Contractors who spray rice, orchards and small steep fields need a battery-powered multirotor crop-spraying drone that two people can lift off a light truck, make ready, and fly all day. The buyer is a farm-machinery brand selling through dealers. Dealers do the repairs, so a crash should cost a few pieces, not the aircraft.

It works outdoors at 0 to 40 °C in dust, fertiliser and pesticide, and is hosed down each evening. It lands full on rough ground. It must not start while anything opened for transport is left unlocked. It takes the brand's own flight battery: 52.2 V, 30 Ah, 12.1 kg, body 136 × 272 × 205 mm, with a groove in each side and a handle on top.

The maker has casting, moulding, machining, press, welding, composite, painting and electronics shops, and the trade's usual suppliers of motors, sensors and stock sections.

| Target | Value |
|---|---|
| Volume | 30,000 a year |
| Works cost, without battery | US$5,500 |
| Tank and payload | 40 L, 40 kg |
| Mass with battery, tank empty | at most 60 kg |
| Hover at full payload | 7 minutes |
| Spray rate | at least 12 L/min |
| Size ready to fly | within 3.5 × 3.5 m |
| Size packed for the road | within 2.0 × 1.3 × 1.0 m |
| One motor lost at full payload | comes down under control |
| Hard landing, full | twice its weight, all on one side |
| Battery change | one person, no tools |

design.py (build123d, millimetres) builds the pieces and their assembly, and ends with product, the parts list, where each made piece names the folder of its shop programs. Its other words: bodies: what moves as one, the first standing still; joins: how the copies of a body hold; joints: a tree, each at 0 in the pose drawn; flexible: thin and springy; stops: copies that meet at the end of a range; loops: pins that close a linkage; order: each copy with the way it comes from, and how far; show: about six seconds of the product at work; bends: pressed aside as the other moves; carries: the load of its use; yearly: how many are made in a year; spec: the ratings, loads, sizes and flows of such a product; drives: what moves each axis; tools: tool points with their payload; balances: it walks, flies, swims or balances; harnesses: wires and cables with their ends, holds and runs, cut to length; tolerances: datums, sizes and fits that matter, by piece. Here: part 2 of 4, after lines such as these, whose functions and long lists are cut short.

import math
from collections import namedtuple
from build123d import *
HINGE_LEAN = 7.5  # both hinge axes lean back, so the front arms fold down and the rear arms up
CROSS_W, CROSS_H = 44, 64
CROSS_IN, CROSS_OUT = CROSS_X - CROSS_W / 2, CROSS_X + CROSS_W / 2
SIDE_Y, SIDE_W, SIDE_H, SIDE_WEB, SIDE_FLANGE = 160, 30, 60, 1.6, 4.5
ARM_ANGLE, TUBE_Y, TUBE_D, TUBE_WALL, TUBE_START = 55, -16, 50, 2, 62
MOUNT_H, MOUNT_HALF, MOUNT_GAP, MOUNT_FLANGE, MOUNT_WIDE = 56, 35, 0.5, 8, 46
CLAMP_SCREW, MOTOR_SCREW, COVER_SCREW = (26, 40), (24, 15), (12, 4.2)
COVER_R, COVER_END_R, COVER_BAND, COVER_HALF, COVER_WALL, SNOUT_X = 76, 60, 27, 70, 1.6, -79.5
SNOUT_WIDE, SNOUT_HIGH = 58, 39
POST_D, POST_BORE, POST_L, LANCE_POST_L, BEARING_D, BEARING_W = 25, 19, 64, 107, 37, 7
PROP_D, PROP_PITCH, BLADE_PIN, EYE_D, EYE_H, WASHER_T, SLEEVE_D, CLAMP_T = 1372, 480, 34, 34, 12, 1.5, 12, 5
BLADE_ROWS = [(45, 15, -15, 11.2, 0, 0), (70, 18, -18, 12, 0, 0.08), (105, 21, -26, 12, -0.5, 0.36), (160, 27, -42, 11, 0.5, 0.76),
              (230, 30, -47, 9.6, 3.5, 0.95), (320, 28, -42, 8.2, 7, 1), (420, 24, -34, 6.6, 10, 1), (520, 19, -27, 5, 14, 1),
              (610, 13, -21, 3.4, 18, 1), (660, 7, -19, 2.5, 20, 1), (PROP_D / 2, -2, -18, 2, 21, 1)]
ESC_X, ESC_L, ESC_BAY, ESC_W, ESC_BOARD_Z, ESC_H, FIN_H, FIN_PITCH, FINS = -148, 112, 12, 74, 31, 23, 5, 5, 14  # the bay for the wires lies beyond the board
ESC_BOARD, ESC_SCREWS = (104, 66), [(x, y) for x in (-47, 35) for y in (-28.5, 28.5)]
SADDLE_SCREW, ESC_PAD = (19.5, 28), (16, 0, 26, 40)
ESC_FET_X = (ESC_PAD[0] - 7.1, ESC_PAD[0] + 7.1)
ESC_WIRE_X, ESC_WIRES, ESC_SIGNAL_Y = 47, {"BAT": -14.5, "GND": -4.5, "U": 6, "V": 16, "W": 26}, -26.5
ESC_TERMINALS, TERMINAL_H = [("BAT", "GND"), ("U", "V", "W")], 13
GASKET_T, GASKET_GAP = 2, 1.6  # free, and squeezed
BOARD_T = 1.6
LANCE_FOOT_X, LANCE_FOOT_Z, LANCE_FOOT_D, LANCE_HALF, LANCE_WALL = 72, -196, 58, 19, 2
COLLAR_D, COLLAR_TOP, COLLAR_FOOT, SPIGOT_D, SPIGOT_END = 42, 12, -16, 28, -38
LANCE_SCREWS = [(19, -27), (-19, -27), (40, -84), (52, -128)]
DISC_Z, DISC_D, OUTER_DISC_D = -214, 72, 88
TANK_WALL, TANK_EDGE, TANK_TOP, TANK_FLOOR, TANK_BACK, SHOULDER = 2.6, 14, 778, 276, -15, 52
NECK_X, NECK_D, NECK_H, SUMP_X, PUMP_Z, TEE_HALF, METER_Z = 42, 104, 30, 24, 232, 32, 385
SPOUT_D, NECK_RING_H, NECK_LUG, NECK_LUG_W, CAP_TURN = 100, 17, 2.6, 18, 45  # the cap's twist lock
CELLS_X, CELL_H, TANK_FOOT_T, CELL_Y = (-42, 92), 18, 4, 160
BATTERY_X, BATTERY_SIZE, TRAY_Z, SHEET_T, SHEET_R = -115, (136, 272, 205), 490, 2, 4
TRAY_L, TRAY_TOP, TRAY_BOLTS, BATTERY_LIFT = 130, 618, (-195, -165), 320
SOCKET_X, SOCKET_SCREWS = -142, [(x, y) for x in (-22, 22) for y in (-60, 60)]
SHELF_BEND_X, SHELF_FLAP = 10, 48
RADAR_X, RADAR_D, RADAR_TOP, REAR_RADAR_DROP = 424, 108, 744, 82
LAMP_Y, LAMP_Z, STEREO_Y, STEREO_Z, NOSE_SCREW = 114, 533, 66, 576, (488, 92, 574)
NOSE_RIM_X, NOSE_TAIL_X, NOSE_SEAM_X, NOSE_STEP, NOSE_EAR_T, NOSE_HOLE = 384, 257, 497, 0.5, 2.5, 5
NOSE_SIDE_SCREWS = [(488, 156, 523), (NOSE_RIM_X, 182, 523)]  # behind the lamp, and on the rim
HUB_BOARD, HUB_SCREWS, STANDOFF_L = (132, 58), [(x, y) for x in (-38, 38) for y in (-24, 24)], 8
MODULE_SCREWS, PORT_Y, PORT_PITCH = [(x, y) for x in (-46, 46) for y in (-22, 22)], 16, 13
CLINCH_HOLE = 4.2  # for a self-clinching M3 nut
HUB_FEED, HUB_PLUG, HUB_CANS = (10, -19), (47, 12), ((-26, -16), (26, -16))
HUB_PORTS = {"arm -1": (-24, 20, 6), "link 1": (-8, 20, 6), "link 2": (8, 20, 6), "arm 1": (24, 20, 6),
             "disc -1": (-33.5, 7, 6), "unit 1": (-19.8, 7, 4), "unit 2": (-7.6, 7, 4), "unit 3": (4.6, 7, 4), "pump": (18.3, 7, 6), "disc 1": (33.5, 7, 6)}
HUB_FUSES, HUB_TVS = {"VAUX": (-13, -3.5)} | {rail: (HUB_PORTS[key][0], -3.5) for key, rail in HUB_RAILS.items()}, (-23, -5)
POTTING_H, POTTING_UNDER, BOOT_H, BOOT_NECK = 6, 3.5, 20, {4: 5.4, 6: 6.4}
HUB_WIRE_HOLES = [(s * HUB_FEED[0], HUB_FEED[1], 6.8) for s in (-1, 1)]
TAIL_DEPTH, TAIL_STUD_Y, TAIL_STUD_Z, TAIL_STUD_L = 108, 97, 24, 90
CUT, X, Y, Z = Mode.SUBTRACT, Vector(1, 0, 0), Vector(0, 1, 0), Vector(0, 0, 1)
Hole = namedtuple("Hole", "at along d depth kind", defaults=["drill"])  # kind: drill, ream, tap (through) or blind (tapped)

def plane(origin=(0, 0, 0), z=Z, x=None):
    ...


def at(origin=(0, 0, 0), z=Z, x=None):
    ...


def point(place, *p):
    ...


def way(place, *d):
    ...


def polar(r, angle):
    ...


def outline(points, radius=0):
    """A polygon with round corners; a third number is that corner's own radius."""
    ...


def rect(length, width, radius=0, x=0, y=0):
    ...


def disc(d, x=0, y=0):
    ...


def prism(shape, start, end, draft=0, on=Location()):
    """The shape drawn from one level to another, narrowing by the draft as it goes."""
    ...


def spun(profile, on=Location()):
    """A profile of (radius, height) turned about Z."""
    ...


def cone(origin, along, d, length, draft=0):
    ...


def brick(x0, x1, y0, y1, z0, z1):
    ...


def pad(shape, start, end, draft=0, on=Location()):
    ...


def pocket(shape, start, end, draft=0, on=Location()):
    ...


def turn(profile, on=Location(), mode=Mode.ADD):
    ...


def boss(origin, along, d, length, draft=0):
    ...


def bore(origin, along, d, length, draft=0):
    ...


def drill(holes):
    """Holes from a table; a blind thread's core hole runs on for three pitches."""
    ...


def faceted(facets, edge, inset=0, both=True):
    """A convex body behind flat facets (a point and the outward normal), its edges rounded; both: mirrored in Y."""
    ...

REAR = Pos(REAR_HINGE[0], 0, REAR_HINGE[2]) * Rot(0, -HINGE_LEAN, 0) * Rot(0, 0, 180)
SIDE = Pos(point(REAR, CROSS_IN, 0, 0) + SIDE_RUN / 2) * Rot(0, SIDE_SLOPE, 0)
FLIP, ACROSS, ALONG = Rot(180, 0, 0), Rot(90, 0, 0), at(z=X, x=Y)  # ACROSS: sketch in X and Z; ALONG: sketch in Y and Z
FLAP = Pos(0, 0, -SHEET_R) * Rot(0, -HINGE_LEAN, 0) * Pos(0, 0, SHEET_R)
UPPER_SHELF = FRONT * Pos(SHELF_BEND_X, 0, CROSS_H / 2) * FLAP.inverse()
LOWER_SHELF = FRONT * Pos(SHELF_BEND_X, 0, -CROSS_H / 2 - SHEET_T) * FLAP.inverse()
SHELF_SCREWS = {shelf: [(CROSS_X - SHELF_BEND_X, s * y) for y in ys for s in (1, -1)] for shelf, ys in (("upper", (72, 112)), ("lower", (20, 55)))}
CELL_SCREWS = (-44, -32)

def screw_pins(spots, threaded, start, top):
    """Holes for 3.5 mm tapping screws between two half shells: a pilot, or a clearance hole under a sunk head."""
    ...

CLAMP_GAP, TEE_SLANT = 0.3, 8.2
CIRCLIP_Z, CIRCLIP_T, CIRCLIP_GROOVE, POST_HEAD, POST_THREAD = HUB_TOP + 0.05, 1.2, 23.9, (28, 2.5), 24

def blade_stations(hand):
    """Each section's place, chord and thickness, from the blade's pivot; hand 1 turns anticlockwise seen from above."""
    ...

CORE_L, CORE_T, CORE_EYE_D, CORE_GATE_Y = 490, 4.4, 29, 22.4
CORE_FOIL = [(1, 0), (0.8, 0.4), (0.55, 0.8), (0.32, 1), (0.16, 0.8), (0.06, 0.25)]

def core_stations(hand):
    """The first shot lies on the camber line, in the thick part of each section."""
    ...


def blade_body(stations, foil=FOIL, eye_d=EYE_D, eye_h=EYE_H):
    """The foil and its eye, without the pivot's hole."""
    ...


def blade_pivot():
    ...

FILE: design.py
def blade_core(hand):
    """With a land for its gate, and pips that keep it off the walls of the second mould."""
    core = blade_body(core_stations(hand), CORE_FOIL, CORE_EYE_D, CORE_T) & brick(-EYE_D, CORE_L, -hand * 60, hand * CORE_GATE_Y, -30, 30)
    for (nose, chord, up, _, camber), row in list(zip(core_stations(hand), BLADE_ROWS))[3:7]:
        high = row[3] / 2 - 0.6
        core = core.fuse(spun([(0, -high), (1, -high), (1.6, 0), (1, high), (0, high)], Pos(nose + chord * 0.35 + up * camber)))
    return core


def make_blade_core(hand):
    with BuildPart() as core:
        add(blade_core(hand))
        add(blade_pivot(), mode=CUT)
    return core.part


def make_blade(hand, cored=True):
    """Moulded over its hot core of the same nylon, so that the solid root cools without voids."""
    with BuildPart() as blade:
        add(blade_body(blade_stations(hand)))
        if cored:
            add(blade_core(hand), mode=CUT)
        add(blade_pivot(), mode=CUT)
    return blade.part


PIN_BORE = 8.1
PIN_HOLES = [Hole((s * BLADE_PIN, 0, CLAMP_T), -Z, PIN_BORE, CLAMP_T + 1, "ream") for s in (1, -1)]


def make_blade_clamp(machined=True):
    """Ties the two pivots together; with its screw out, a blade slides out sideways with its sleeve and washers."""
    with BuildPart() as clamp:
        pad(outline([(-50, -13, 11), (0, -23, 30), (50, -13, 11), (50, 13, 11), (0, 23, 30), (-50, 13, 11)]), 0, CLAMP_T + 2, 5)
        bore(Z * (CLAMP_T + 2), -Z, 31, 8, 5)
        for s in (1, -1):
            bore((s * BLADE_PIN, 0, CLAMP_T + 2), -Z, 23, 2, 12)
            bore((s * BLADE_PIN, 0, CLAMP_T), -Z, PIN_BORE - 1.5, CLAMP_T, 3.5)
        drill(PIN_HOLES if machined else [])
    return clamp.part


def pod_cover_body(inset):
    """Barrel and snout; the half on +Y is kept."""
    r, end = COVER_R - inset, COVER_END_R - inset
    barrel = spun([(0, -COVER_HALF), (end, -COVER_HALF), (end + 0.4, -COVER_HALF + 7), (r, -COVER_BAND, 12 - inset), (r, COVER_BAND, 12 - inset), (end + 0.4, COVER_HALF - 7), (end, COVER_HALF), (0, COVER_HALF)], Rot(0, 0, -90))
    wide, high = SNOUT_WIDE - inset, SNOUT_HIGH - inset
    snout = prism(outline([(-5, -high - 1), (wide, -high + 1, 7 - inset), (wide, high - 1, 7 - inset), (-5, high + 1)]), SNOUT_X - 10 * inset, -20, on=ALONG)
    return barrel.fuse(snout)


COVER_SCREWS = [(s * COVER_SCREW[0], s * COVER_SCREW[1]) for s in (1, -1)]


def pod_cover_wells():
    return [spun([(0, -1), (2.2, -1), (2.2, 2), (4.1, 2), (4.7, 35), (0, 35)], at((x, MOUNT_WIDE, z), Y)) for x, z in COVER_SCREWS]


def make_pod_cover():
    with BuildPart() as cover:
        add(pod_cover_body(0) & prism(rect(-2 * SNOUT_X, 2 * COVER_HALF - 0.2), -0.1, -90, 1, ACROSS))
        add(pod_cover_body(COVER_WALL), mode=CUT)
        for x, z in COVER_SCREWS:
            add(prism(hexagon(12), 35, 0, 1, at((x, MOUNT_WIDE, z), Y)) & pod_cover_body(COVER_WALL / 2))
        add(pod_cover_wells(), mode=CUT)
    return cover.part


# ---------------------------------------------------------------- Speed controller
SADDLE_FLOOR = TUBE_D / 2
SADDLE_SCREWS = [(a * SADDLE_SCREW[0], b * SADDLE_SCREW[1]) for b in (1, -1) for a in (1, -1)]


def controller_plan(grow, radius):
    return rect(ESC_L + ESC_BAY + grow, ESC_W + grow, radius, ESC_BAY / 2)


def gasket_outlines(length, width):
    return (length + 0.4, width + 0.4, 5, 0, 0), (length - 4.4, width - 4.4, 2.8, 0, 0)


def make_gasket(length, width):
    outer, inner = gasket_outlines(length, width)
    with BuildPart() as gasket:
        pad(rect(*outer), 0, GASKET_T)
        pocket(rect(*inner), 0, GASKET_T)
    return gasket.part


def make_controller_saddle():
    """The controller's floor; two of them are screwed together round the tube."""
    with BuildPart() as saddle:
        pad(controller_plan(0.4, 5), SADDLE_FLOOR, ESC_BOARD_Z - GASKET_GAP, 2)
        pocket(controller_plan(-3.6, 3.2), ESC_BOARD_Z, SADDLE_FLOOR + 1.8, 2)
        for x in (-48, -SADDLE_SCREW[0], SADDLE_SCREW[0]):
            pad(rect(2.2, 2 * SADDLE_SCREW[1] + 2, 0, x), SADDLE_FLOOR, 3, 0.8)
        for s in (1, -1):
            pad(rect(102, 2, 0, 2, s * SADDLE_SCREW[1]), SADDLE_FLOOR, 14, 0.8)
            for k in range(3):  # the skirt's vents are open to its edge
                pocket(rect(5, 6, 0, 30 + 8 * k, s * SADDLE_SCREW[1]), 13, SADDLE_FLOOR - 3, 2)
        for x, y in SADDLE_SCREWS:
            pad(hexagon(8.4), SADDLE_FLOOR, CLAMP_GAP, 1, Pos(x, y))
        bore(X * -60, X, TUBE_D - 0.02, 120)
        for x, y in SADDLE_SCREWS:
            pocket(hexagon(4.3), 28, 0 if y > 0 else 7.6, 0.6, Pos(x, y))
            bore((x, y, 0), Z, 2.8, 8)
        for x, y in ESC_SCREWS:
            pad(hexagon(6.6), SADDLE_FLOOR + 1, ESC_BOARD_Z, 2, Pos(x, y))
            pad(hexagon(6.6), SADDLE_FLOOR, SADDLE_FLOOR - 2, 2, Pos(x, y))
            bore((x, y, ESC_BOARD_Z), -Z, 2.4, 6.7)
    return saddle.part


ESC_END, ESC_HOOD_X, WINDOW_W, WINDOW_H = ESC_L / 2 + ESC_BAY, 42, 64, 18


def controller_hood(inset):
    """The plain block over the terminals, flush with the fins."""
    top = ESC_BOARD_Z + ESC_H + FIN_H - inset
    shell = prism(controller_plan(-2 * inset, 5 - inset), ESC_BOARD_Z, top, 2 + inset / 8)
    return shell.split(plane((ESC_HOOD_X + inset, 0, top), (1, 0, -0.06)))


def controller_room():
    """The inside of the case, and its two windows: wires at the pod's end, light at the other."""
    return [prism(controller_plan(-3.2, 3.4), ESC_BOARD_Z, ESC_BOARD_Z + ESC_H - 1.6, 2.2).fuse(controller_hood(1.6)),
            prism(rect(21, WINDOW_W, 0, ESC_END), ESC_BOARD_Z, ESC_BOARD_Z + WINDOW_H, 3), prism(rect(16, 40, 0, -ESC_L / 2), ESC_BOARD_Z, ESC_BOARD_Z + 8, 3)]


SEAL_X, SEAL_T = ESC_END - 3.6, 4
SEAL_HOLES = [(5.3 if net in ESC_TERMINALS[0] else 6.2, y, BOARD_T + TERMINAL_H - 3) for net, y in ESC_WIRES.items()] + [(2.8, ESC_SIGNAL_Y, 3.6)]


def make_wire_seal():
    """Grips each wire, and is squeezed into the case's window."""
    half = [(WINDOW_W / 2 + 0.5, 0), (WINDOW_W / 2 - 0.4, WINDOW_H + 0.7)]
    with BuildPart() as seal:
        pad(outline(half + [(-y, z) for y, z in half[::-1]], 0.5), 0, SEAL_T)
        for hole in SEAL_HOLES:
            pocket(disc(*hole), 0, SEAL_T)
    return seal.part


def screw_wells(spots, floor, top):
    return [spun([(0, floor - 4), (1.65, floor - 4), (1.85, floor), (3, floor), (3.5, top), (0, top)], Pos(x, y)) for x, y in spots]


ESC_WELL_Z, ESC_PAD_Z, ESC_PAD_T = ESC_BOARD_Z + BOARD_T + 2, ESC_BOARD_Z + BOARD_T + 2.5, 1.5


def make_controller_case():
    top, (pad_x, pad_y, _, pad_w) = ESC_BOARD_Z + ESC_H, ESC_PAD
    with BuildPart() as case:
        pad(controller_plan(0, 5), ESC_BOARD_Z, top, 2)
        add(controller_hood(0))
        chamfer(case.edges().group_by(Axis.Z)[-1], 0.8)
        add(controller_room(), mode=CUT)
        for x in ESC_FET_X:  # a rib comes down to each row of transistors
            pad(rect(6.6, pad_w + 1, 1.5, x, pad_y), top - 1, ESC_PAD_Z + ESC_PAD_T, 1.1)
        for k in range(FINS):
            pad(rect(2, ESC_W - 5, 0, pad_x + 12.5 - k * FIN_PITCH), top - 0.5, top + FIN_H, 2)
        for x, y in ESC_SCREWS:
            pad(hexagon(9.4), top - 1, ESC_BOARD_Z + BOARD_T, 1.8, Pos(x, y))
        add(screw_wells(ESC_SCREWS, ESC_WELL_Z, top + 1), mode=CUT)
    return case.part


LENS_SEAT = Pos(-ESC_L / 2, 0, ESC_BOARD_Z) * Rot(0, 2, 0) * at(Z * 10.8, -X, Y)


def make_lamp_lens():
    with BuildPart() as lens:
        pad(rect(58, 21.6, 4), 0, 13, 5)
        fillet(lens.edges().group_by(Axis.Z)[-1], 2.5)
        pocket(rect(54, 17.6, 2.2), 0, 11, 5)
        with GridLocations(12, 0, 4, 1):
            pad(rect(1.4, 18), 11.5, 2, 1)
    return lens.part


def make_board(size, holes, wire_holes=()):
    with BuildPart() as board:
        with BuildSketch():
            Rectangle(*size)
            with Locations(*holes):
                Circle(1.6, mode=CUT)
            for x, y, d in wire_holes:
                with Locations((x, y)):
                    Circle(d / 2, mode=CUT)
        extrude(amount=BOARD_T)
    return board.part


def socket_plan(pins, grow=0, radius=0, x=0, y=0):
    """Round a Micro-Fit socket."""
    return rect(1.5 * pins + 4.6 + grow, 9.2 + grow, radius, x, y)


def make_boot(pins, blind=False):
    """Seals a plug to its cable and its socket, or shuts a spare socket."""
    height = 6 if blind else BOOT_H
    with BuildPart() as boot:
        pad(socket_plan(pins, 1.2, 1), 0, height)
        pocket(socket_plan(pins), 0, height - 1)
        if not blind:
            bore((0, 0.4, 0), Z, BOOT_NECK[pins], height)
    return boot.part


def make_potting():
    """Cast round the distribution board and the roots of its feeders; only sockets, capacitors and the screws' lands stay free."""
    with BuildPart() as block:
        pad(rect(HUB_BOARD[0] + 3, HUB_BOARD[1] + 3, 1.5), -POTTING_UNDER, BOARD_T + POTTING_H)
        pocket(rect(*HUB_BOARD), 0, BOARD_T)
        for shape in (rect(8.2, 6.4, 0, *HUB_TVS), *[rect(3, 6.6, 0, *spot) for spot in HUB_FUSES.values()]):
            pocket(shape, BOARD_T, BOARD_T + 3)
        for x, y in HUB_SCREWS:
            pocket(disc(7.6, x, y), -POTTING_UNDER, BOARD_T + POTTING_H)
        for shape in (*[socket_plan(pins, x=x, y=y) for x, y, pins in HUB_PORTS.values()], *[disc(9, x, y) for x, y, _ in HUB_WIRE_HOLES], *[rect(10.4, 10.4, 0, x, y) for x, y in HUB_CANS],
                      *[rect(28, 2 * HUB_PLUG[1] + 22, 0, s * (HUB_PLUG[0] + 11)) for s in (1, -1)]):
            pocket(shape, BOARD_T, BOARD_T + POTTING_H)
    return block.part


def make_thermal_pad():
    """2 mm thick when free."""
    with BuildPart() as sheet:
        pad(rect(ESC_PAD[2], ESC_PAD[3], 2, *ESC_PAD[:2]), ESC_PAD_Z, ESC_PAD_Z + ESC_PAD_T)
    return sheet.part


# ---------------------------------------------------------------- Spray lance
def collar_section():
    return outline([polar(COLLAR_D / 2 - dip, 12 * k + a) for k in range(30) for dip, a in ((0, -3), (0, 3), (1, 6))])


def make_lance_collar():
    """Screws onto the long post, with thread lock; the lance's halves close round its spigot and into the groove."""
    r = SPIGOT_D / 2
    with BuildPart() as collar:
        pad(collar_section(), COLLAR_FOOT, COLLAR_TOP)
        turn([(0, COLLAR_FOOT), (r, COLLAR_FOOT), (r, SPIGOT_END + 8), (r - 1.5, SPIGOT_END + 8), (r - 1.5, SPIGOT_END + 4), (r, SPIGOT_END + 4), (r, SPIGOT_END), (0, SPIGOT_END)])
        bore(Z * SPIGOT_END, Z, POST_BORE, 60)
        bore(Z * -3, Z, POST_THREAD, 20)
    return collar.part


def make_collar_grommet():
    r = POST_BORE / 2
    with BuildPart() as grommet:
        turn([(r - 0.7, 3), (r, 3), (r, 0), (12, 0), (12, -1.2), (r - 0.7, -1.2, 1)])
    return grommet.part


LANCE_SIDE = [(-26, -39, 4), (23, -39, 4), (62, -88, 30), (92.6, -143.6, 3), (44.4, -150.2, 4), (20, -106, 8), (-24, -100, 8)]
LANCE_SIDE_IN = [(-24, -41, 2), (22, -41, 2), (60, -89, 28), (89.5, -142, 1.2), (45.5, -148, 2), (21.3, -104.1, 10), (-22, -98.2, 6)]
VALVE_D, VALVE_TOP, VALVE_FOOT, VALVE_OUT = 28, -58, -94, -118
ATOMIZER_D, ATOMIZER_H, ATOMIZER_SCREWS, FOOT_SEAT = 50, 48, (16, 42), 27
ATOMIZER_HOLES = [Hole((0, s * ATOMIZER_D / 2, z), Y * -s, 3, 6, "tap") for z in ATOMIZER_SCREWS for s in (1, -1)]


def lance_body():
    """The right half's outside, sketched in X and Y (up the lance), Z across."""
    up = Rot(-90, 0, 0)
    neck = spun([(0, COLLAR_FOOT - 0.2), (16.5, COLLAR_FOOT - 0.8), (17, -42), (0, -42)], up)
    r = LANCE_FOOT_D / 2
    foot = spun([(0, -132), (r - 2, -134, 5), (r, LANCE_FOOT_Z + 1), (0, LANCE_FOOT_Z)], Pos(LANCE_FOOT_X, 0, 0) * up)
    body = prism(outline(LANCE_SIDE), 0, LANCE_HALF, 2)
    return body.fillet(1.5, body.edges().group_by(Axis.Z)[-1]).fuse(neck, foot)


def lance_room():
    up, r = Rot(-90, 0, 0), SPIGOT_D / 2
    spigot = spun([(0, 0), (r, 0), (r, SPIGOT_END + 7.9), (r - 1.3, SPIGOT_END + 7.7), (r - 1.3, SPIGOT_END + 4.3), (r, SPIGOT_END + 4.1), (r, -45), (0, -45)], up)
    r = LANCE_FOOT_D / 2 - LANCE_WALL
    foot = spun([(0, -134), (r - 2, -136, 3), (r - 0.3, LANCE_FOOT_Z + 11), (ATOMIZER_D / 2, LANCE_FOOT_Z + 10), (ATOMIZER_D / 2, LANCE_FOOT_Z - 5), (0, LANCE_FOOT_Z - 5)], Pos(LANCE_FOOT_X, 0, 0) * up)
    return prism(outline(LANCE_SIDE_IN), 0, LANCE_HALF - LANCE_WALL, 2).fuse(spigot, foot, cone((0, -90, 0), -Y, 14, 25))


def lance_pins(hand):
    seats = [spun([(0, 24), (1.7, 24), (1.7, FOOT_SEAT), (3.1, FOOT_SEAT), (3.3, 32), (0, 32)], Pos(LANCE_FOOT_X, LANCE_FOOT_Z + z)) for z in ATOMIZER_SCREWS]
    return screw_pins(LANCE_SCREWS, [hand < 0] * 4, CLAMP_GAP, 30) + seats


def make_lance_shell(hand):
    """Two halves hold the collar, the valve and the atomizer's motor; hand -1 is the mirror, with the screws' pilots."""
    with BuildPart() as shell:
        add(lance_body())
        boss((*LANCE_SCREWS[2], LANCE_HALF - 1), Z, 14, 4, 8)
        turn([(16, -22), (18, -21.4), (18, -23.6), (16, -23)], Rot(-90, 0, 0), CUT)
        for spot in LANCE_SCREWS[:2]:
            boss(spot, Z, 10.4, 10.2, 2)
        add(lance_room(), mode=CUT)
        for spot in LANCE_SCREWS[2:]:
            boss(spot, Z, 10, LANCE_HALF - 1, -1)
        for z in ATOMIZER_SCREWS:
            boss((LANCE_FOOT_X, LANCE_FOOT_Z + z, ATOMIZER_D / 2), Z, 8, 1.8, -2)
        split(bisect_by=Plane.XY.offset(CLAMP_GAP))
        add(lance_pins(hand), mode=CUT)
        if hand < 0:
            mirror(about=Plane.XY, mode=Mode.REPLACE)
    return shell.part


def barb(origin, along, length=12):
    """A tail for 10 x 7 hose."""
    turn([(0, 0), (4, 0), (4, length - 5), (4.6, length - 5), (3.6, length), (0, length)], at(origin, along))


def make_spray_valve():
    with BuildPart() as valve:
        turn([(0, VALVE_TOP), (VALVE_D / 2, VALVE_TOP, 3), (VALVE_D / 2, VALVE_FOOT, 3), (7, VALVE_FOOT), (7, VALVE_OUT + 10), (0, VALVE_OUT + 10)])
        boss((0, 0, -76), X, 22, 30)
        barb(Z * VALVE_TOP, Z)
        barb(Z * (VALVE_OUT + 12), -Z)
        bore(Z * VALVE_OUT, Z, 5.5, 80)
    return valve.part


FEED_AT, FEED_WAY = Vector(-36, 0, -2), Vector(-0.6, 0, 0.8)
SHAFT_END = DISC_Z - LANCE_FOOT_Z - 6


def make_atomizer_motor():
    """From the lance's foot: the sealed motor, and under it the plate that feeds the liquid to the disc's middle."""
    with BuildPart() as motor:
        turn([(0, ATOMIZER_H), (ATOMIZER_D / 2 - 2, ATOMIZER_H), (ATOMIZER_D / 2, ATOMIZER_H - 2), (ATOMIZER_D / 2, 0), (44, 0), (46, -2), (46, -8), (0, -8)])
        barb(FEED_AT, FEED_WAY, 18)
        bore(FEED_AT - FEED_WAY * 2, FEED_WAY, 5, 22)
        bore((-36, 0, -4), X, 4.5, 24)
        bore((-13, 0, -3), -Z, 5, 6)
        bore(Z * -8, Z, 8.1, 14)
        bore(Z * 5, Z, 31, 34)
        drill(ATOMIZER_HOLES)
    return motor.part


def shaft_flat(play=0.0):
    return disc(8 + play).cut(rect(4, 10, 0, 5 + play / 2)).face()


def make_atomizer_rotor():
    with BuildPart() as rotor:
        boss(Z * 5.1, Z, 30, 33.8)
        boss(Z * -10, Z, 8, 16)
        pad(shaft_flat(), SHAFT_END + 0.2, -10)
        bore(Z * SHAFT_END, Z, 4, 10)
    return rotor.part


def make_atomizer_disc():
    """Twenty-four swept vanes throw the liquid outward."""
    with BuildPart() as spinner:
        turn([(0, 0), (DISC_D / 2, 0), (DISC_D / 2 - 0.1, 1.8), (7, 1.8), (6.8, 8), (0, 8)])
        with PolarLocations(25, 24):
            pad(rect(18, 1.2), 1.8, 6.5, 1.5, Rot(0, 0, 20))
        pocket(shaft_flat(0.25), 8, 0, 0.5)
    return spinner.part


def make_atomizer_outer_disc():
    """Its ring of teeth breaks the sheets of liquid into droplets."""
    with BuildPart() as spinner:
        turn([(0, -8), (OUTER_DISC_D / 2, -8), (OUTER_DISC_D / 2 - 0.2, -1), (OUTER_DISC_D / 2 - 3.2, -1), (OUTER_DISC_D / 2 - 3.4, -6), (7, -6), (6.8, 0), (0, 0)])
        with PolarLocations(OUTER_DISC_D / 2 - 1.7, 36):
            pad(rect(2.4, 2), -1, 7, 1.5)
        pocket(shaft_flat(0.25), 0, -6, 0.5)
        bore(Z * -8, Z, 4.3, 2)
    return spinner.part


ELBOW_X, ELBOW_Y, ELBOW_Z, ELBOW_BEND_X = 45, 10, 9, 66
ELBOW_IN, ELBOW_OUT = (ELBOW_X, ELBOW_Y, ELBOW_Z), (ELBOW_X, -ELBOW_Y, ELBOW_Z)


def make_hose_elbow():
    """Sits in a rear tube's end, and turns the liquid back toward the lower motor's post."""
    with BuildPart() as elbow:
        with BuildLine() as path:
            FilletPolyline([(x, s * ELBOW_Y, ELBOW_Z) for x, s in ((ELBOW_X + 11, 1), (ELBOW_BEND_X, 1), (ELBOW_BEND_X, -1), (ELBOW_X + 11, -1))], radius=9)
        turn([(21, -8), (22.6, -8), (23.04, -5), (22.6, -5), (23.04, -2), (23, 0), (24.5, 0), (24.5, 2), (21, 2)], at(X * MOUNT_HALF, X))
        pad(outline([(MOUNT_HALF + 1, -23), (ELBOW_BEND_X, ELBOW_Z - 4), (ELBOW_BEND_X, ELBOW_Z + 4), (MOUNT_HALF + 1, 23)]), -0.9, 0.9, on=ACROSS)
        for d, mode in ((11, Mode.ADD), (7, CUT)):
            sweep(disc(d).moved(at(path.wire() @ 0, X)), path.wire(), mode=mode)
        for tail in (path.wire() @ 0, path.wire() @ 1):
            barb(tail, -X, 11)
            bore(tail + X * 0.5, -X, 5.5, 12)
    return elbow.part


# ---------------------------------------------------------------- Tank and pumps
SHOULDER_AT, SHOULDER_DOWN = point(SIDE, 0, 0, SHOULDER), way(SIDE, -Z)
TANK_UPPER = [((-42, 0, 0), (-1, 0, 0)), ((305, 0, 0), (1, 0, 0)), ((0, 0, TANK_TOP), (0, 0, 1)), (tuple(SHOULDER_AT), tuple(SHOULDER_DOWN)), ((0, 205, 0), (0, 1, 0)),
              ((0, 205, 738), (0, 0.8, 1)), ((165, 205, 0), (0.68, 1, 0)), ((185, 0, TANK_TOP), (0.6, 0, 1)), ((-42, 180, 0), (-1, 1, 0))]
TANK_BILGE = ((0, 139, 345), (0.08, 1, -1))
TANK_LOWER = [((TANK_BACK, 0, 0), (-1, 0, 0)), ((280, 0, 0), (1, 0, 0)), ((0, 0, 680), (0, 0, 1)), ((0, 0, TANK_FLOOR), (0, 0, -1)), ((0, 139, 0), (0, 1, 0)),
              ((110, 0, TANK_FLOOR), (0.25, 0, -1)), ((280, 0, 372), (0.9, 0, -1)), TANK_BILGE, ((220, 139, 0), (0.9, 1, 0)), ((TANK_BACK, 112, 0), (-1, 1, 0))]


def tank_body(inset):
    body = faceted(TANK_UPPER, TANK_EDGE, inset).fuse(faceted(TANK_LOWER, TANK_EDGE, inset), cone((NECK_X, 0, TANK_TOP - 10), Z, SPOUT_D - 2 * inset, NECK_H + 10 + inset))
    creases = [wire for face in body.faces() for wire in face.inner_wires()]
    body = body.fillet(3 + inset, [edge for wire in creases for edge in wire.edges()])
    panel = outline([(50, 386), (145, 386), (195, 420), (195, 468), (50, 496)], 18)
    for s in (1, -1):
        dent = prism(Face(panel.outer_wire().offset_2d(1 + 0.41 * inset)), -s * (140 - inset), -s * (133 - inset), 45, ACROSS)
        body = body.cut(dent)
    return body


TANK_HOLES = [Hole((SUMP_X, 0, TANK_FLOOR), Z, 20, 5)]


def make_tank():
    """A wide top that sits over the side beams, and a narrow belly that hangs between them."""
    with BuildPart() as tank:
        add(tank_body(0))
        add(tank_body(TANK_WALL), mode=CUT)
        drill(TANK_HOLES)
    return tank.part


CAP_H, CAP_SEAL_T, CAP_SPIGOT_R = 23, 3, SPOUT_D / 2 - TANK_WALL - 0.2


def make_neck_ring():
    """Welded round the tank's spout; the cap twists under its two lugs."""
    with BuildPart() as ring:
        boss((0, 0, 0), Z, NECK_D, NECK_RING_H, 0.5)
        pad(rect(NECK_LUG_W, NECK_D + 2 * NECK_LUG, 2), 0, 4, 0.5)
        bore(Z * NECK_RING_H, -Z, SPOUT_D, NECK_RING_H, -0.5)
    return ring.part


def cap_windows():
    """Over the two ledges that turn under the neck's lugs."""
    ring = spun([(NECK_D / 2 + 0.2, 1.2 - CAP_H), (NECK_D / 2 + 4.2, 1.2 - CAP_H), (NECK_D / 2 + 4.5, 4), (NECK_D / 2 - 1.2, 4)])
    return (ring & prism(rect(17.4, 140), 4, -CAP_H, 3)).solids()


def make_tank_cap():
    """From its inner face; it twists onto the neck, and has a hole for the vent."""
    r = NECK_D / 2 + 3.6
    with BuildPart() as cap:
        turn([(4, 0), (r, 0), (r + 0.4, -CAP_H), (r + 9, -CAP_H), (r + 8.9, -CAP_H + 2.5), (r + 3.3, -CAP_H + 2.5), (r + 2.8, 3, 2), (4, 3)])
        with PolarLocations(r + 5, 16):
            pad(rect(7, 3), -CAP_H + 2, 1, 1)
        with PolarLocations(33, 4):
            pad(rect(36, 3), 2.5, 10, 2)
        with PolarLocations(0, 2):  # each lug clicks 0.25 past a detent, and ends against a wall
            boss((NECK_LUG_W / 2 + 1.4, r - 0.3, 0), -Z, 3.2, CAP_H - 3, 0.5)
            pad(rect(3, 4.6, 0, -NECK_LUG_W / 2 - 1.5, r - 1.7), 0, -CAP_H, 0.5)
        turn([(CAP_SPIGOT_R - 2, 0), (CAP_SPIGOT_R, 0), (CAP_SPIGOT_R - 0.03, 0.4 - CAP_SEAL_T), (CAP_SPIGOT_R - 1.9, 0.4 - CAP_SEAL_T)])  # it keeps the seal, and stays above the neck
        add(cap_windows(), mode=CUT)
        ramps = outline([(x, z - CAP_H) for x, z in ((-7, 0), (7, 0), (7, 1.2), (2.5, 3), (-2.5, 3), (-7, 1.2))])  # they draw the cap down on its seal
        add(spun([(NECK_D / 2 + 0.3, -CAP_H), (r + 1, -CAP_H), (r + 1, 3 - CAP_H), (NECK_D / 2 + 0.3, 3 - CAP_H)]) & prism(ramps, -70, 70, on=ACROSS))
    return cap.part


def make_cap_vent():
    with BuildPart() as vent:
        turn([(1, -2), (3.7, -2), (4.4, 0), (4, 0), (4, 3), (9, 3), (9, 8, 2), (1, 8)])
    return vent.part


TEE_RISE = TANK_FLOOR - PUMP_Z
BOWL_D, BOWL_BORE, BOWL_FOOT, BOWL_THREAD, BOWL_PITCH = 41.9, 35, -36, 12, 2.309  # G 1 1/4
STRAINER_D, STRAINER_L, STRAINER_SEAT = 28, 80, 26
INLET_D, INLET_L, INLET_CORD, INLET_GROOVE = 20, 12, 2, (16.8, -8, 2.8)  # the groove of a 16 x 2 O-ring: across, from, wide
SUMP_HOLES = [Hole((0, s * TEE_HALF, 0), Y * -s, INLET_D, 20, "ream") for s in (1, -1)]


def sump_cores():
    """The strainer's seat, the bowl, and the two ports with their lead-ins."""
    port = [(0, 0), (INLET_D / 2 + 0.8, 0), (9.3, 3), (9.1, 20), (0, 20)]
    return [cone(Z * STRAINER_SEAT, Z, STRAINER_D - 0.08, TEE_RISE - STRAINER_SEAT, -0.5),
            spun([(0, BOWL_FOOT), (BOWL_BORE / 2, BOWL_FOOT), (BOWL_BORE / 2 - 0.5, STRAINER_SEAT - 5), (STRAINER_D / 2 - 0.04, STRAINER_SEAT), (0, STRAINER_SEAT)]),
            *[spun(port, at(Y * s * TEE_HALF, Y * -s)) for s in (1, -1)]]


def make_sump_tee(machined=True):
    """Welded under the tank's outlet: the strainer stands in its bowl, over the drain cap, and a pump's inlet plugs into each side."""
    neck = STRAINER_D / 2 + 3.4
    with BuildPart() as tee:
        boss(Y * -TEE_HALF, Y, 27, 2 * TEE_HALF)
        turn([(0, BOWL_FOOT), (BOWL_D / 2, BOWL_FOOT), (BOWL_D / 2, STRAINER_SEAT - 5), (neck, STRAINER_SEAT + 1), (neck, TEE_RISE - 6), (neck + 2, TEE_RISE - 2), (0, TEE_RISE - 2)])
        for s in (1, -1):
            add(prism(rect(50, 2 * TEE_HALF, 24.9), TEE_RISE - 4, TEE_RISE) & prism(rect(80, 10, 0, 0, TEE_RISE + 2), 0, s * 26, 1.5, ALONG))
        for core in sump_cores():
            add(core, mode=CUT)
        drill(SUMP_HOLES if machined else [])
    return tee.part


def make_strainer():
    """The liquid comes in at the top; what the mesh holds back falls out with the drain cap."""
    with BuildPart() as cage:
        boss((0, 0, 0), Z, STRAINER_D, STRAINER_L)
        bore((0, 0, 0), Z, STRAINER_D - 4, STRAINER_L)
        with PolarLocations(0, 2, 0, 180):
            pocket(rect(2 * STRAINER_D, 15), 6, STRAINER_L - 22)  # the mesh over the windows is left out
    return cage.part


def make_drain_cap():
    with BuildPart() as cap:
        boss(Z * -3, Z, BOWL_D + 6, BOWL_THREAD + GASKET_GAP + 2)
        with PolarLocations(BOWL_D / 2 + 3, 12):
            pad(rect(4, 3), -3, BOWL_THREAD)
        bore((0, 0, 0), Z, BOWL_D, 2 * BOWL_THREAD)
    return cap.part


def pump(side):
    return at((SUMP_X, side * TEE_HALF, PUMP_Z), Y * side, -X)


def pump_lug(side):
    """On the belly's slanted side, over the pump's motor."""
    (x, y, z), (a, b, c) = TANK_BILGE
    face = Plane((x, side * y, z), z_dir=(a, side * b, c))
    along = X - face.z_dir * X.dot(face.z_dir)
    return at(face.intersect(Axis((SUMP_X + PUMP_EAR_T / 2, side * PUMP_LUG_Y, 0), Z)), along, along.cross(face.z_dir))


PUMP_OUT_X, PUMP_OUT_Z, PUMP_L, PUMP_LUG_Y, PUMP_EAR_T = 58, 13, 98, 100, 12


def pump_ear(side):
    seat = pump(side).inverse() * pump_lug(side)
    return Hole(point(seat, 0, -FOOT_SCREW_DROP, 0), way(seat, -Z), 5, PUMP_EAR_T + 1, "tap")


def make_pump_seal():
    """In its groove; the tee's port squeezes it by a fifth."""
    groove, start, wide = INLET_GROOVE
    with BuildPart() as ring, Locations((0, 0, start + wide / 2)):
        Torus((groove + INLET_CORD) / 2, INLET_CORD / 2)
    return ring.part


def make_pump_housing(hand):
    """Z along the shaft from the inlet's shoulder, X to the rear; the outlet turns up, which is Y on one hand and -Y on the other."""
    r, (groove, start, wide), ear = INLET_D / 2 - 0.08, INLET_GROOVE, pump_ear(hand)
    with BuildPart() as housing:
        turn([(0, -INLET_L), (r - 0.6, -INLET_L), (r, 1 - INLET_L), (r, start), (groove / 2, start), (groove / 2, start + wide), (r, start + wide), (r, 0),
              (17, 0), (17, 3), (35, 3, 4), (35, 24), (38, 24), (38, 34), (30, 34), (30, PUMP_L, 5), (0, PUMP_L)])
        pad(rect(52, 14, 6, 19), 0, -PUMP_EAR_T, on=at(ear.at, -ear.along, Y * -hand))
        drill([ear])
        with PolarLocations(31, 12):
            pad(rect(6, 2), 34, PUMP_L - 10)
        boss((0, 0, PUMP_OUT_Z), X, 15, PUMP_OUT_X + 8)
        barb((PUMP_OUT_X, 0, PUMP_OUT_Z), Y * hand, 34)
        turn([(0, -INLET_L), (7, -INLET_L), (7, 7), (28, 7), (28, 20), (14, 20), (14, 48), (3.05, 48), (3.05, 56), (0, 56)], mode=CUT)
        bore((0, 0, PUMP_OUT_Z), X, 8, PUMP_OUT_X + 4)
        bore((PUMP_OUT_X, 0, PUMP_OUT_Z), Y * hand, 5.5, 35)
    return housing.part


def make_pump_impeller():
    with BuildPart() as impeller:
        turn([(0, 16), (25, 16), (25, 19), (13, 19), (13, 47.9), (3, 47.9), (3, 55), (0, 55)])
        with PolarLocations(16, 6):
            pad(rect(16, 2), 7.3, 16, on=Rot(0, 0, 30))
    return impeller.part


METER_Y, METER_HALF, METER_X = TEE_HALF + PUMP_OUT_Z, 60, SUMP_X - PUMP_OUT_X
FOOT_SCREW_DROP = 13
METER_HOLES = [Hole((TANK_BACK - FOOT_SCREW_DROP - METER_X, s * METER_HALF, 0), Y * -s, 5, 10, "tap") for s in (1, -1)]


def make_flow_meter():
    with BuildPart() as meter:
        pad(rect(2 * (TANK_BACK - TANK_FOOT_T - METER_X), 2 * METER_HALF, 3), -24, 24)
        for y in (METER_Y, -METER_Y):
            for s in (1, -1):
                barb((0, y, s * 24), Z * s, 14)
            bore((0, y, -40), Z, 5.5, 80)
        drill(METER_HOLES)
    return meter.part


def make_tank_lug():
    """An angle welded to the tank: Y = 0 is the weld face, Z = 0 the face that the screw draws home."""
    with BuildPart() as lug:
        pad(outline([(-15, 0, 1), (15, 0, 1), (9, -20, 5), (-9, -20, 5)]), 4, 0, 0.5)
        pad(rect(26, TANK_FOOT_T + 0.1, 0, 0, -TANK_FOOT_T / 2 - 0.05), 4, -16, 0.5)
        bore((0, -FOOT_SCREW_DROP, 4), -Z, 5.6, 4, 1)
    return lug.part


SADDLE_PAD = [(-38, -28), (38, -28), (38, -14), (12, 16), (-12, 16), (-38, -14)]
TANK_SADDLE_HOLES = [Hole((0, -FOOT_SCREW_DROP, 4), -Z, 5.5, 5)]


def make_tank_saddle(machined=True):
    """Welded under the shoulder from wall to wall, so that the tank's walls carry a load cell's push; it lies as the lug does."""
    with BuildPart() as saddle:
        pad(outline(SADDLE_PAD, 6), 0, TANK_FOOT_T, 3, ACROSS)
        add(prism(rect(40, 4.08, 0, 0, 2), TANK_FOOT_T, 21, 0.5, ACROSS) & prism(outline([(-15, 0), (15, 0), (9, -20, 5), (-9, -20, 5)]), -1, 5))
        drill(TANK_SADDLE_HOLES if machined else [])
    return saddle.part


CELL_HOLES = [Hole((0, s * 12, SHOULDER - SIDE_H / 2 - FOOT_SCREW_DROP), Y * -s, 5, 10, "tap") for s in (1, -1)]


def make_load_cell():
    with BuildPart() as cell:
        pad(outline([(-51, 0), (-26, 0), (-26, 2), (13, 2), (13, CELL_H), (-14, CELL_H), (-14, 13), (-51, 13)]), -12, 12, on=ACROSS)
        bore((-19, -12, 7.5), Y, 7, 24)
        drill(CELL_HOLES + [Hole((x, 0, 0), Z, 4.4, 14) for x in CELL_SCREWS])
    return cell.part


# ---------------------------------------------------------------- Battery bay
TRAY_Y = SIDE_Y - SIDE_W / 2
GUIDE_W, GUIDE_T, GUIDE_FOOT, GUIDE_NOSE, GUIDE_TOP, GUIDE_WALL, GUIDE_PLAY = 84, 12.7, 6, 74, 96, 2.5, 0.3
GUIDE_SCREWS = [(x, y) for x in (-28, 28) for y in (18, 58)]

LATCH_W, LATCH_Z, LATCH_T, LATCH_L, LATCH_REACH, LATCH_TRAVEL, LATCH_SCREW_Y = 24, 3, 10, 26, 21, 8, 26  # the bolt lies 6 deep in the battery
LATCH_SEAT, BATTERY_SEAT = REAR * Pos(CROSS_IN, 0, CROSS_H / 2), Pos(BATTERY_X, 0, TRAY_Z)
SPRAY_MODULE = Pos(BATTERY_X, -104, TRAY_Z - SHEET_T) * FLIP
TRAY_SIDE_HOLES = [(5.5, p.X, p.Z) for p in (point(SIDE, x, 0, 0) for x in TRAY_BOLTS)] + [(3.8, BATTERY_X + x, TRAY_Z + y) for x, y in GUIDE_SCREWS]
TRAY_FLOOR_HOLES = [(4.5, SOCKET_X + x, y) for x, y in SOCKET_SCREWS] + [(CLINCH_HOLE, *tuple(point(SPRAY_MODULE, *s))[:2]) for s in MODULE_SCREWS]
TRAY_FLOOR_WINDOWS = [(26, 84, 4, SOCKET_X, 0), (36, 110, 8, -80, 0), (90, 44, 8, BATTERY_X, 102)]
TRAY_EAR = [(BATTERY_X + TRAY_L / 2, TRAY_TOP - 26, 6), (BATTERY_X - 36, TRAY_TOP, 6), (BATTERY_X - 40, 572, 6), (BATTERY_X - TRAY_L / 2, 556, 6)]


def make_battery_tray():
    """A sheet stirrup between the side beams; its walls carry the battery's guides."""
    out, low = TRAY_Y, TRAY_Z - SHEET_T
    section = [(out, TRAY_TOP), (out, low, SHEET_R + SHEET_T), (-out, low, SHEET_R + SHEET_T), (-out, TRAY_TOP),
               (SHEET_T - out, TRAY_TOP), (SHEET_T - out, TRAY_Z, SHEET_R), (out - SHEET_T, TRAY_Z, SHEET_R), (out - SHEET_T, TRAY_TOP)]
    with BuildPart() as tray:
        pad(outline(section), BATTERY_X - TRAY_L / 2, BATTERY_X + TRAY_L / 2, on=ALONG)
        add(prism(outline([(BATTERY_X + TRAY_L / 2, low), *TRAY_EAR, (BATTERY_X - TRAY_L / 2, low)]), -out, out, on=ACROSS), mode=Mode.INTERSECT)
        for shape in (*[rect(*window) for window in TRAY_FLOOR_WINDOWS], *[disc(*hole) for hole in TRAY_FLOOR_HOLES]):
            pocket(shape, low, TRAY_Z)
        for hole in TRAY_SIDE_HOLES:
            pocket(disc(*hole), -out, out, on=ACROSS)
    return tray.part


def guide_body(inset):
    w = GUIDE_W / 2 - inset
    half = [(w, GUIDE_FOOT + inset), (w, GUIDE_NOSE - inset / 5), (w - 10, GUIDE_TOP - 3 * inset)]
    ramp = plane((0, GUIDE_NOSE, GUIDE_T), (0, GUIDE_T - GUIDE_WALL, GUIDE_TOP - GUIDE_NOSE)).offset(-inset)
    return prism(outline(half + [(-x, y) for x, y in half[::-1]], 4 - inset), 0, GUIDE_T - inset, 0.6).split(ramp, Keep.BOTTOM)


def make_battery_guide():
    """A rail for the groove in the battery's side; its nose centres the pack 50 above the contact blades. Y up, Z inward."""
    with BuildPart() as guide:
        add(guide_body(0))
        add(guide_body(GUIDE_WALL), mode=CUT)
        pad(rect(1.8, GUIDE_NOSE - GUIDE_FOOT - 2, 0, 0, (GUIDE_NOSE + GUIDE_FOOT) / 2), GUIDE_T - 1, 0, 0.6)
        for x, y in GUIDE_SCREWS:
            boss((x, y, GUIDE_T - 1), -Z, 8.4, GUIDE_T - 1, 0.6)
            bore((x, y, 0), Z, 2.9, GUIDE_T - GUIDE_WALL, 0.5)
    return guide.part


def make_battery_latch():
    """On the rear crossbeam beside the battery's handle; X rearward."""
    with BuildPart() as latch:
        pad(rect(LATCH_L, LATCH_W + 8, 2, LATCH_L / 2), 0, 2 * LATCH_Z + LATCH_T)
        pad(rect(LATCH_L + 4, 2 * LATCH_SCREW_Y + 14, 5, LATCH_L / 2 + 2), 0, 2.5)
        pocket(rect(LATCH_W + 0.2, LATCH_T + 0.2, 0, 0, LATCH_Z + LATCH_T / 2), 0, LATCH_L, on=ALONG)
        drill([Hole((CROSS_W / 2, s * LATCH_SCREW_Y, 0), Z, 5.5, 3) for s in (1, -1)])
    return latch.part


def make_latch_bolt():
    """The battery's edge pushes it back by its ramp; one finger on the tab frees the pack while the other hand lifts it."""
    low, high = LATCH_Z, LATCH_Z + LATCH_T
    with BuildPart() as bolt:
        pad(outline([(-LATCH_REACH, low), (LATCH_L + 4, low), (LATCH_L + 4, 52, 2), (LATCH_L - 4, 52, 1), (LATCH_L, 46), (LATCH_L, high), (-LATCH_TRAVEL, high), (-LATCH_TRAVEL, high + 3),
                     (7.5 - LATCH_REACH, high + 3), (-LATCH_REACH, low + 1.5)]), -LATCH_W / 2, LATCH_W / 2, on=ACROSS)
    return bolt.part


def make_battery():
    length, width, height = BATTERY_SIZE
    groove = TRAY_Y - SHEET_T - GUIDE_T - GUIDE_PLAY
    with BuildPart() as battery:
        pad(rect(length, width, 14), 0, height)
        chamfer(battery.edges().group_by(Axis.Z)[-1], 8)
        with Locations((length / 2, 0), (-length / 2, 0)), GridLocations(0, 20, 1, 11):
            pocket(rect(6, 10), 25, height - 55)
        pad(outline([(-75, height), (-60, height + 32, 12), (60, height + 32, 12), (75, height), (58, height), (50, height + 20, 5), (-50, height + 20, 5), (-58, height)]), -12, 12, on=ALONG)
        boss((-38, 0, height), Z, 16, 2)
        for s in (1, -1):
            pocket(rect(GUIDE_W + 2 * GUIDE_PLAY, 20, 0, 0, s * (groove + 10)), 0, GUIDE_TOP)
        pocket(rect(2 * LATCH_REACH + 4, LATCH_W + 4), LATCH_Z - 0.2, LATCH_Z + LATCH_T + 4, on=BATTERY_SEAT.inverse() * LATCH_SEAT)
        pocket(rect(length - 16, width - 11, 8), 0, 3)
        pocket(rect(24, 82, 3, SOCKET_X - BATTERY_X), 0, 22)  # its contacts float by 1, so the guides take all side load
    return battery.part


SOCKET_H, SOCKET_HOLES = 92, [Hole((x, y, 0), -Z, 4, 8, "tap") for x, y in SOCKET_SCREWS]
BAY_SOCKET = Pos(SOCKET_X, 0, TRAY_Z - SHEET_T)
# Each feeder's lugs go on an M8 stud for plus and an M6 stud for minus: the studs' way, and their feet
SOCKET_STUDS = {"front": (Y, {8: (14, 54, -24), 6: (14, 54, -46)}), "rear": (-X, {8: (-36, 12, -24), 6: (-36, -12, -24)})}


def make_battery_socket():
    """From the tray's underside: the blades stand up through the tray, the switch and current sensor hang below."""
    with BuildPart() as socket:
        pad(rect(66, 104, 8), 0, -SOCKET_H, 1)
        pad(rect(60, 132, 6), 0, -8)
        pad(rect(22, 80, 3), 0, 10)
        with GridLocations(0, 6, 1, 12):
            pad(rect(14, 1.5), 10, 22)
        with Locations((-33, 0)), GridLocations(0, 10, 1, 8):
            pocket(rect(10, 5), -38, -SOCKET_H)
        for out, studs in SOCKET_STUDS.values():
            for d, foot in studs.items():
                boss(foot, -out, 2 * d, 5)
                boss(foot, out, d, 9)  # their captive nuts are left out
        drill(SOCKET_HOLES)
    return socket.part


# ---------------------------------------------------------------- Nose and tail
def on_shelf(shelf, x, y=0):
    """A place on the upper shelf's top or, turned over, on the lower shelf's underside."""
    return Pos(x, y, UPPER_SHELF.position.Z + SHEET_T) if shelf == "upper" else Pos(x, y, LOWER_SHELF.position.Z) * FLIP


DECK_Z = on_shelf("upper", 0).position.Z
Unit = namedtuple("Unit", "shelf x y screws")
NOSE_UNITS = {"Front radar": [Unit("upper", RADAR_X, 0, [(a, b) for a in (-22, 22) for b in (-22, 22)])],
              "Radio module": [Unit("upper", 408, -94, [(-35, 0), (35, 0)])],
              "Upper stereo camera": [Unit("upper", 486, 0, [(0, -20), (0, 20)])],
              "Left lamp": [Unit("upper", 497, LAMP_Y, [(0, -14), (0, 6)])],
              "Right lamp": [Unit("upper", 497, -LAMP_Y, [(0, -6), (0, 14)])],
              "Lower stereo camera": [Unit("lower", 484, 0, [(0, -16), (0, 16)])],
              "Camera gimbal": [Unit("lower", 432, 0, [(0, -14), (0, 14)])],
              "Rod aerial": [Unit("lower", 410, s * 108, [(0, 0)]) for s in (1, -1)]}
AVIONICS_MODULE = on_shelf("upper", 408, 94) * Rot(0, 0, 180)
SHELF_PLAN = {"upper": [(130, 0), (130, 156)], "lower": [(70, 0), (70, 32), (120, 42), (120, 70), (60, 100), (40, 140)]}  # half width, reach
SHELF_WINDOWS = {"upper": [(22, 40, 8, 128, s * 68) for s in (1, -1)], "lower": [(30, 24, 8, 78, s * 52) for s in (1, -1)]}


def unit_holes(name):
    return [Hole((x, y, 0), Z, 4, 8, "tap") for x, y in NOSE_UNITS[name][0].screws]


def shelf_holes(shelf):
    """Holes for the units' screws and the module's nuts, in the shelf's own coordinates."""
    own = (UPPER_SHELF if shelf == "upper" else LOWER_SHELF).inverse()
    holes = [(4.5, *tuple(point(own * on_shelf(shelf, u.x, u.y), *s))[:2]) for units in NOSE_UNITS.values() for u in units if u.shelf == shelf for s in u.screws]
    return holes + [(CLINCH_HOLE, *tuple(point(own * AVIONICS_MODULE, *s))[:2]) for s in MODULE_SCREWS if shelf == "upper"]


def shelf_outline(shelf, start=0):
    half = [(x or start, y, 5 if x else 0) for y, x in SHELF_PLAN[shelf]]
    return half + [(x, -y, r) for x, y, r in half[::-1]]


def make_shelf(shelf):
    """A level plate in the nose, bent once to lie on the leaning crossbeam."""
    width = 2 * SHELF_PLAN[shelf][0][0]
    with BuildPart() as plate:
        pad(outline(shelf_outline(shelf)), 0, SHEET_T)
        revolve(rect(width, SHEET_T, 0, 0, SHEET_T / 2).moved(ALONG), Axis((0, 0, -SHEET_R), -Y), HINGE_LEAN)
        pad(outline([(0, -width / 2), (0, width / 2), (-SHELF_FLAP, width / 2, 5), (-SHELF_FLAP, -width / 2, 5)]), 0, SHEET_T, on=FLAP)
        for x, y in SHELF_SCREWS[shelf]:
            pocket(disc(5.5, x, y), 0, SHEET_T, on=FLAP)
        for shape in (*[disc(*hole) for hole in shelf_holes(shelf)], *[rect(*w) for w in SHELF_WINDOWS[shelf]]):
            pocket(shape, 0, SHEET_T)
    return plate.part


SHELF_RIBS_Y, SHELF_RIB_T, SHELF_RIB_H, SHELF_RIB_END, SHELF_CROSS_RIB = (43.5, 127.5), 3.6, 24, 140, -14


def shelf_profile(back, front, low, high):
    """The level deck and its slanted foot, seen from the side."""
    slope = math.tan(math.radians(HINGE_LEAN))
    knee = -SHEET_R * math.tan(math.radians(HINGE_LEAN / 2))
    return outline([(back, low + (back - knee) * slope), (knee, low), (front, low), (front, high), (knee, high), (back, high + (back - knee) * slope)])


SHELF_WING_T = 6
SHELF_WING_HOLES = [Hole(point(UPPER_SHELF.inverse(), x, s * y, z), -X, 4, SHELF_WING_T + 1.5, "tap") for x, y, z in NOSE_SIDE_SCREWS for s in (1, -1)]


def make_upper_shelf(machined=True):
    """A ribbed casting, stiff enough to keep radar, cameras and flight controller still on the crossbeam; four wings take the nose cover's screws."""
    half, reach = SHELF_PLAN["upper"][-1]
    rib = outline([(2 - SHELF_FLAP, -5), (0, 1), (SHELF_RIB_END, 1), (SHELF_RIB_END - 1, 7), (10, SHELF_RIB_H), (-20, SHELF_RIB_H), (3 - SHELF_FLAP, 4)])
    with BuildPart() as shelf:
        add(prism(shelf_profile(-SHELF_FLAP, reach, 0, SHEET_T), -half, half, on=ACROSS) & prism(rect(reach + SHELF_FLAP, 2 * half, 5, (reach - SHELF_FLAP) / 2), -10, 10))
        for y in (s * y for y in SHELF_RIBS_Y for s in (1, -1)):
            add(prism(rect(4 * reach, SHELF_RIB_T, 0, 0, y), -6, 30, 1.2) & prism(rib, -half, half, on=ACROSS))
        pad(rect(SHELF_RIB_T, 2 * SHELF_RIBS_Y[1], 0, SHELF_CROSS_RIB), -1, SHELF_RIB_H - 2, 1.2)
        for x, y, z in (h.at for h in SHELF_WING_HOLES):
            length = abs(y) + 4.5 - SHELF_RIBS_Y[1]
            pad(rect(SHELF_WING_T, length, 1, x - SHELF_WING_T / 2 + 0.05, math.copysign(SHELF_RIBS_Y[1] + length / 2, y)), 0, z + 4.5, 0.5)
        drill(SHELF_WING_HOLES if machined else [])
        for x, y in SHELF_SCREWS["upper"]:
            pocket(disc(5.9, point(FLAP, x, y, SHEET_T / 2).X, y), -10, SHEET_T)
        for shape in (*[disc(*hole) for hole in shelf_holes("upper")], *[rect(*w) for w in SHELF_WINDOWS["upper"]]):
            pocket(shape, 0, SHEET_T)
    return shelf.part


DAMPER_D, DAMPER_H = 8, 8


def make_damper():
    with BuildPart() as damper:
        boss((0, 0, 0), Z, DAMPER_D, DAMPER_H)
        boss((0, 0, 0), -Z, 3, 6)
        bore(Z * DAMPER_H, -Z, 3, 5)
    return damper.part


NOSE_WALL, NOSE_EDGE = 2, 9
NOSE = [((230, 0, 0), (-1, 0, 0)), ((420, 0, 597), (0.04, 0, 1)), ((500, 0, 586), (0.45, 0, 1)), ((564, 0, 545), (1, 0, -0.05)), ((562, 0, 532), (1, 0, -0.48)),
        ((500, 0, 412), (0.04, 0, -1)), ((260, 188, 0), (0.09, 1, 0)), ((548, 118, 526), (1, 0.36, 0)), ((516, 160, 520), (0.8, 1, -0.08)),
        ((400, 150, 598), (0.1, 1, 0.7)), ((450, 168, 490), (0.1, 1, -0.36)), ((524, 118, 480), (1, 0.36, -0.46)), ((500, 130, 580), (0.5, 0.55, 1))]
NOSE_CHEEK = [((300, 0, 0), (-1, 0, 0)), ((0, 0, 536), (0.05, 0, 1)), ((500, 0, 398), (0.04, 0, -1)), ((546, 105, 500), (1, 0.3, -0.26)),
              ((500, 66, 440), (0.3, -1, -0.1)), ((500, 146, 440), (0.14, 1, -0.24))]
NOSE_HOOD = [((300, 0, 0), (-1, 0, 0)), ((450, 180, 499), (0.05, 0.2, 1)), ((450, 180, 460), (0.05, 0.1, -1)), ((450, 190, 0), (0.06, 1, 0)), ((0, 110, 0), (0, -1, 0)), ((462, 180, 0), (1, 0.5, 0))]
NOSE_TOE = [((470, 0, 0), (-1, 0, 0)), ((530, 110, 424), (0.5, 0.15, 1)), ((500, 0, 401), (0.04, 0, -1)), ((531, 110, 412), (1, 0.3, -0.26)), ((530, 88, 0), (0.2, -1, 0)), ((524, 128, 0), (0.14, 1, 0))]
NOSE_WELLS = [(x, s * y, z) for x, y, z in (NOSE_SCREW, NOSE_SIDE_SCREWS[0]) for s in (1, -1)]
NOSE_EARS = [(x, s * y, z) for x, y, z in NOSE_SIDE_SCREWS[1:] for s in (1, -1)]


def radar_slot(grow):
    return outline([(200, -68 - grow), (RADAR_X + 57 + grow, -54 - grow, 55 + grow), (RADAR_X + 57 + grow, 54 + grow, 55 + grow), (200, 68 + grow)])


def nose_body(inset):
    """The hull steps in at the face's seam; on it stand the radar's collar and, each side, cheek, cable hood, toe, lamp rim and lens hood."""
    hull = faceted(NOSE, NOSE_EDGE, inset).fuse(faceted(NOSE, NOSE_EDGE, inset - NOSE_STEP).split(Plane.YZ.offset(NOSE_SEAM_X), Keep.BOTTOM))
    rim = prism(rect(72 - 2 * inset, 48 - 2 * inset, 20 - inset, LAMP_Y, LAMP_Z), 505, 575, 2, ALONG).split(plane((551.5, LAMP_Y, 0), (1, 0.36, 0)).offset(-inset), Keep.BOTTOM)
    for shape in (*[faceted(facets, edge, inset, both=False) for facets, edge in ((NOSE_CHEEK, 7), (NOSE_HOOD, 7), (NOSE_TOE, 4))], rim,
                  cone((470, STEREO_Y, STEREO_Z), X, 33 - 2 * inset, 55 - inset, 3)):
        hull = hull.fuse(shape, shape.mirror(Plane.XZ))
    return hull.fuse(Solid.make_loft([radar_slot(grow - 1.3 * inset).outer_wire().moved(Pos(0, 0, z)) for grow, z in ((18, 584), (2.2, 606))], True))


def nose_reliefs():
    """Open to the rear: round the forks and the tank, the radar, the lower cameras and the aerials."""
    return [prism(outline([(200, 380), (NOSE_RIM_X, 380), (NOSE_RIM_X, 536, 10), (NOSE_TAIL_X - 6, 558), (NOSE_TAIL_X + 8, 620), (200, 620)]), -220, 220, on=ACROSS),
            prism(outline([(200, -166), (270, -148), (312, -112), (312, 112), (270, 148), (200, 166)]), 575, 630),
            prism(radar_slot(0), 575, 630),
            prism(outline([(200, -71), (506, -55, 10), (506, 55, 10), (200, 71)]), 380, 428),
            *[prism(outline([(200, s * 108 - 13), (419, s * 108 - 9, 8), (419, s * 108 + 9, 8), (200, s * 108 + 13)]), 380, 420) for s in (1, -1)]]


def nose_windows():
    """Open to the front: lamps, stereo lenses, the slots in the toes and the screws' wells."""
    wells = [spun([(0, -1), (NOSE_HOLE / 2, -1), (NOSE_HOLE / 2, NOSE_EAR_T), (4.4, NOSE_EAR_T), (5.2, 80), (0, 80)], at(spot, X)) for spot in NOSE_WELLS]
    return wells + [cone(spot, X, NOSE_HOLE, NOSE_EAR_T) for spot in NOSE_EARS] + [shape for s in (1, -1) for shape in (
        prism(rect(60, 36, 14, s * LAMP_Y, LAMP_Z), 570, 532, 3, ALONG), cone((570, s * STEREO_Y, STEREO_Z), -X, 26, 50, 3), prism(rect(28, 7, 2.5, s * 108, 412), 545, 518, 2, ALONG))]


def make_nose_cover():
    with BuildPart() as cover:
        add(nose_body(0))
        for x, y, z in NOSE_EARS:
            pad(rect(18, 10, 4.9, y - math.copysign(4, y), z), x, x + NOSE_EAR_T, 2, ALONG)
        add(nose_body(NOSE_WALL), mode=CUT)
        for relief in nose_reliefs():
            add(relief, mode=CUT)
        for spot in NOSE_WELLS:
            add(cone(spot, X, 12, 80, -0.8) & faceted(NOSE, NOSE_EDGE, NOSE_WALL / 2))
        add(nose_windows(), mode=CUT)
    return cover.part


TAIL = [((-30, 0, 0), (-1, 0, 0)), ((TAIL_DEPTH, 0, 0), (1, 0, 0)), ((0, 0, 46), (0.05, 0, 1)), ((0, 0, -52), (0.05, 0, -1)), ((0, 110, 0), (0.06, 1, 0)),
        ((TAIL_DEPTH, 92, 0), (1, 1, 0)), ((TAIL_DEPTH, 0, -22), (1, 0, -1.3)), ((0, 110, -38), (0.1, 1, -1))]


def tail_reliefs():
    """The open back, and the notches that the harnesses come in by."""
    return [brick(-60, 0, -130, 130, -70, 70), prism(outline([(-5, -26), (52, -22, 12), (52, 22, 12), (-5, 26)]), -130, 130, on=ACROSS),
            prism(outline([(-5, -62), (66, -57, 12), (66, 57, 12), (-5, 62)]), -70, -30)]


def tail_wells():
    return [spun([(0, -1), (2.25, -1), (2.25, 2), (4.2, 2), (4.7, 25), (0, 25)], at((TAIL_STUD_L, s * TAIL_STUD_Y, TAIL_STUD_Z), X)) for s in (1, -1)]


def make_tail_cover():
    """From the rear crossbeam's face, X rearward."""
    with BuildPart() as cover:
        add(faceted(TAIL, NOSE_EDGE))
        add(faceted(TAIL, NOSE_EDGE, NOSE_WALL), mode=CUT)
        for relief in tail_reliefs():
            add(relief, mode=CUT)
        for s in (1, -1):
            add(cone((TAIL_STUD_L, s * TAIL_STUD_Y, TAIL_STUD_Z), X, 12, 25, -1) & faceted(TAIL, NOSE_EDGE, NOSE_WALL / 2))
        add(tail_wells(), mode=CUT)
    return cover.part
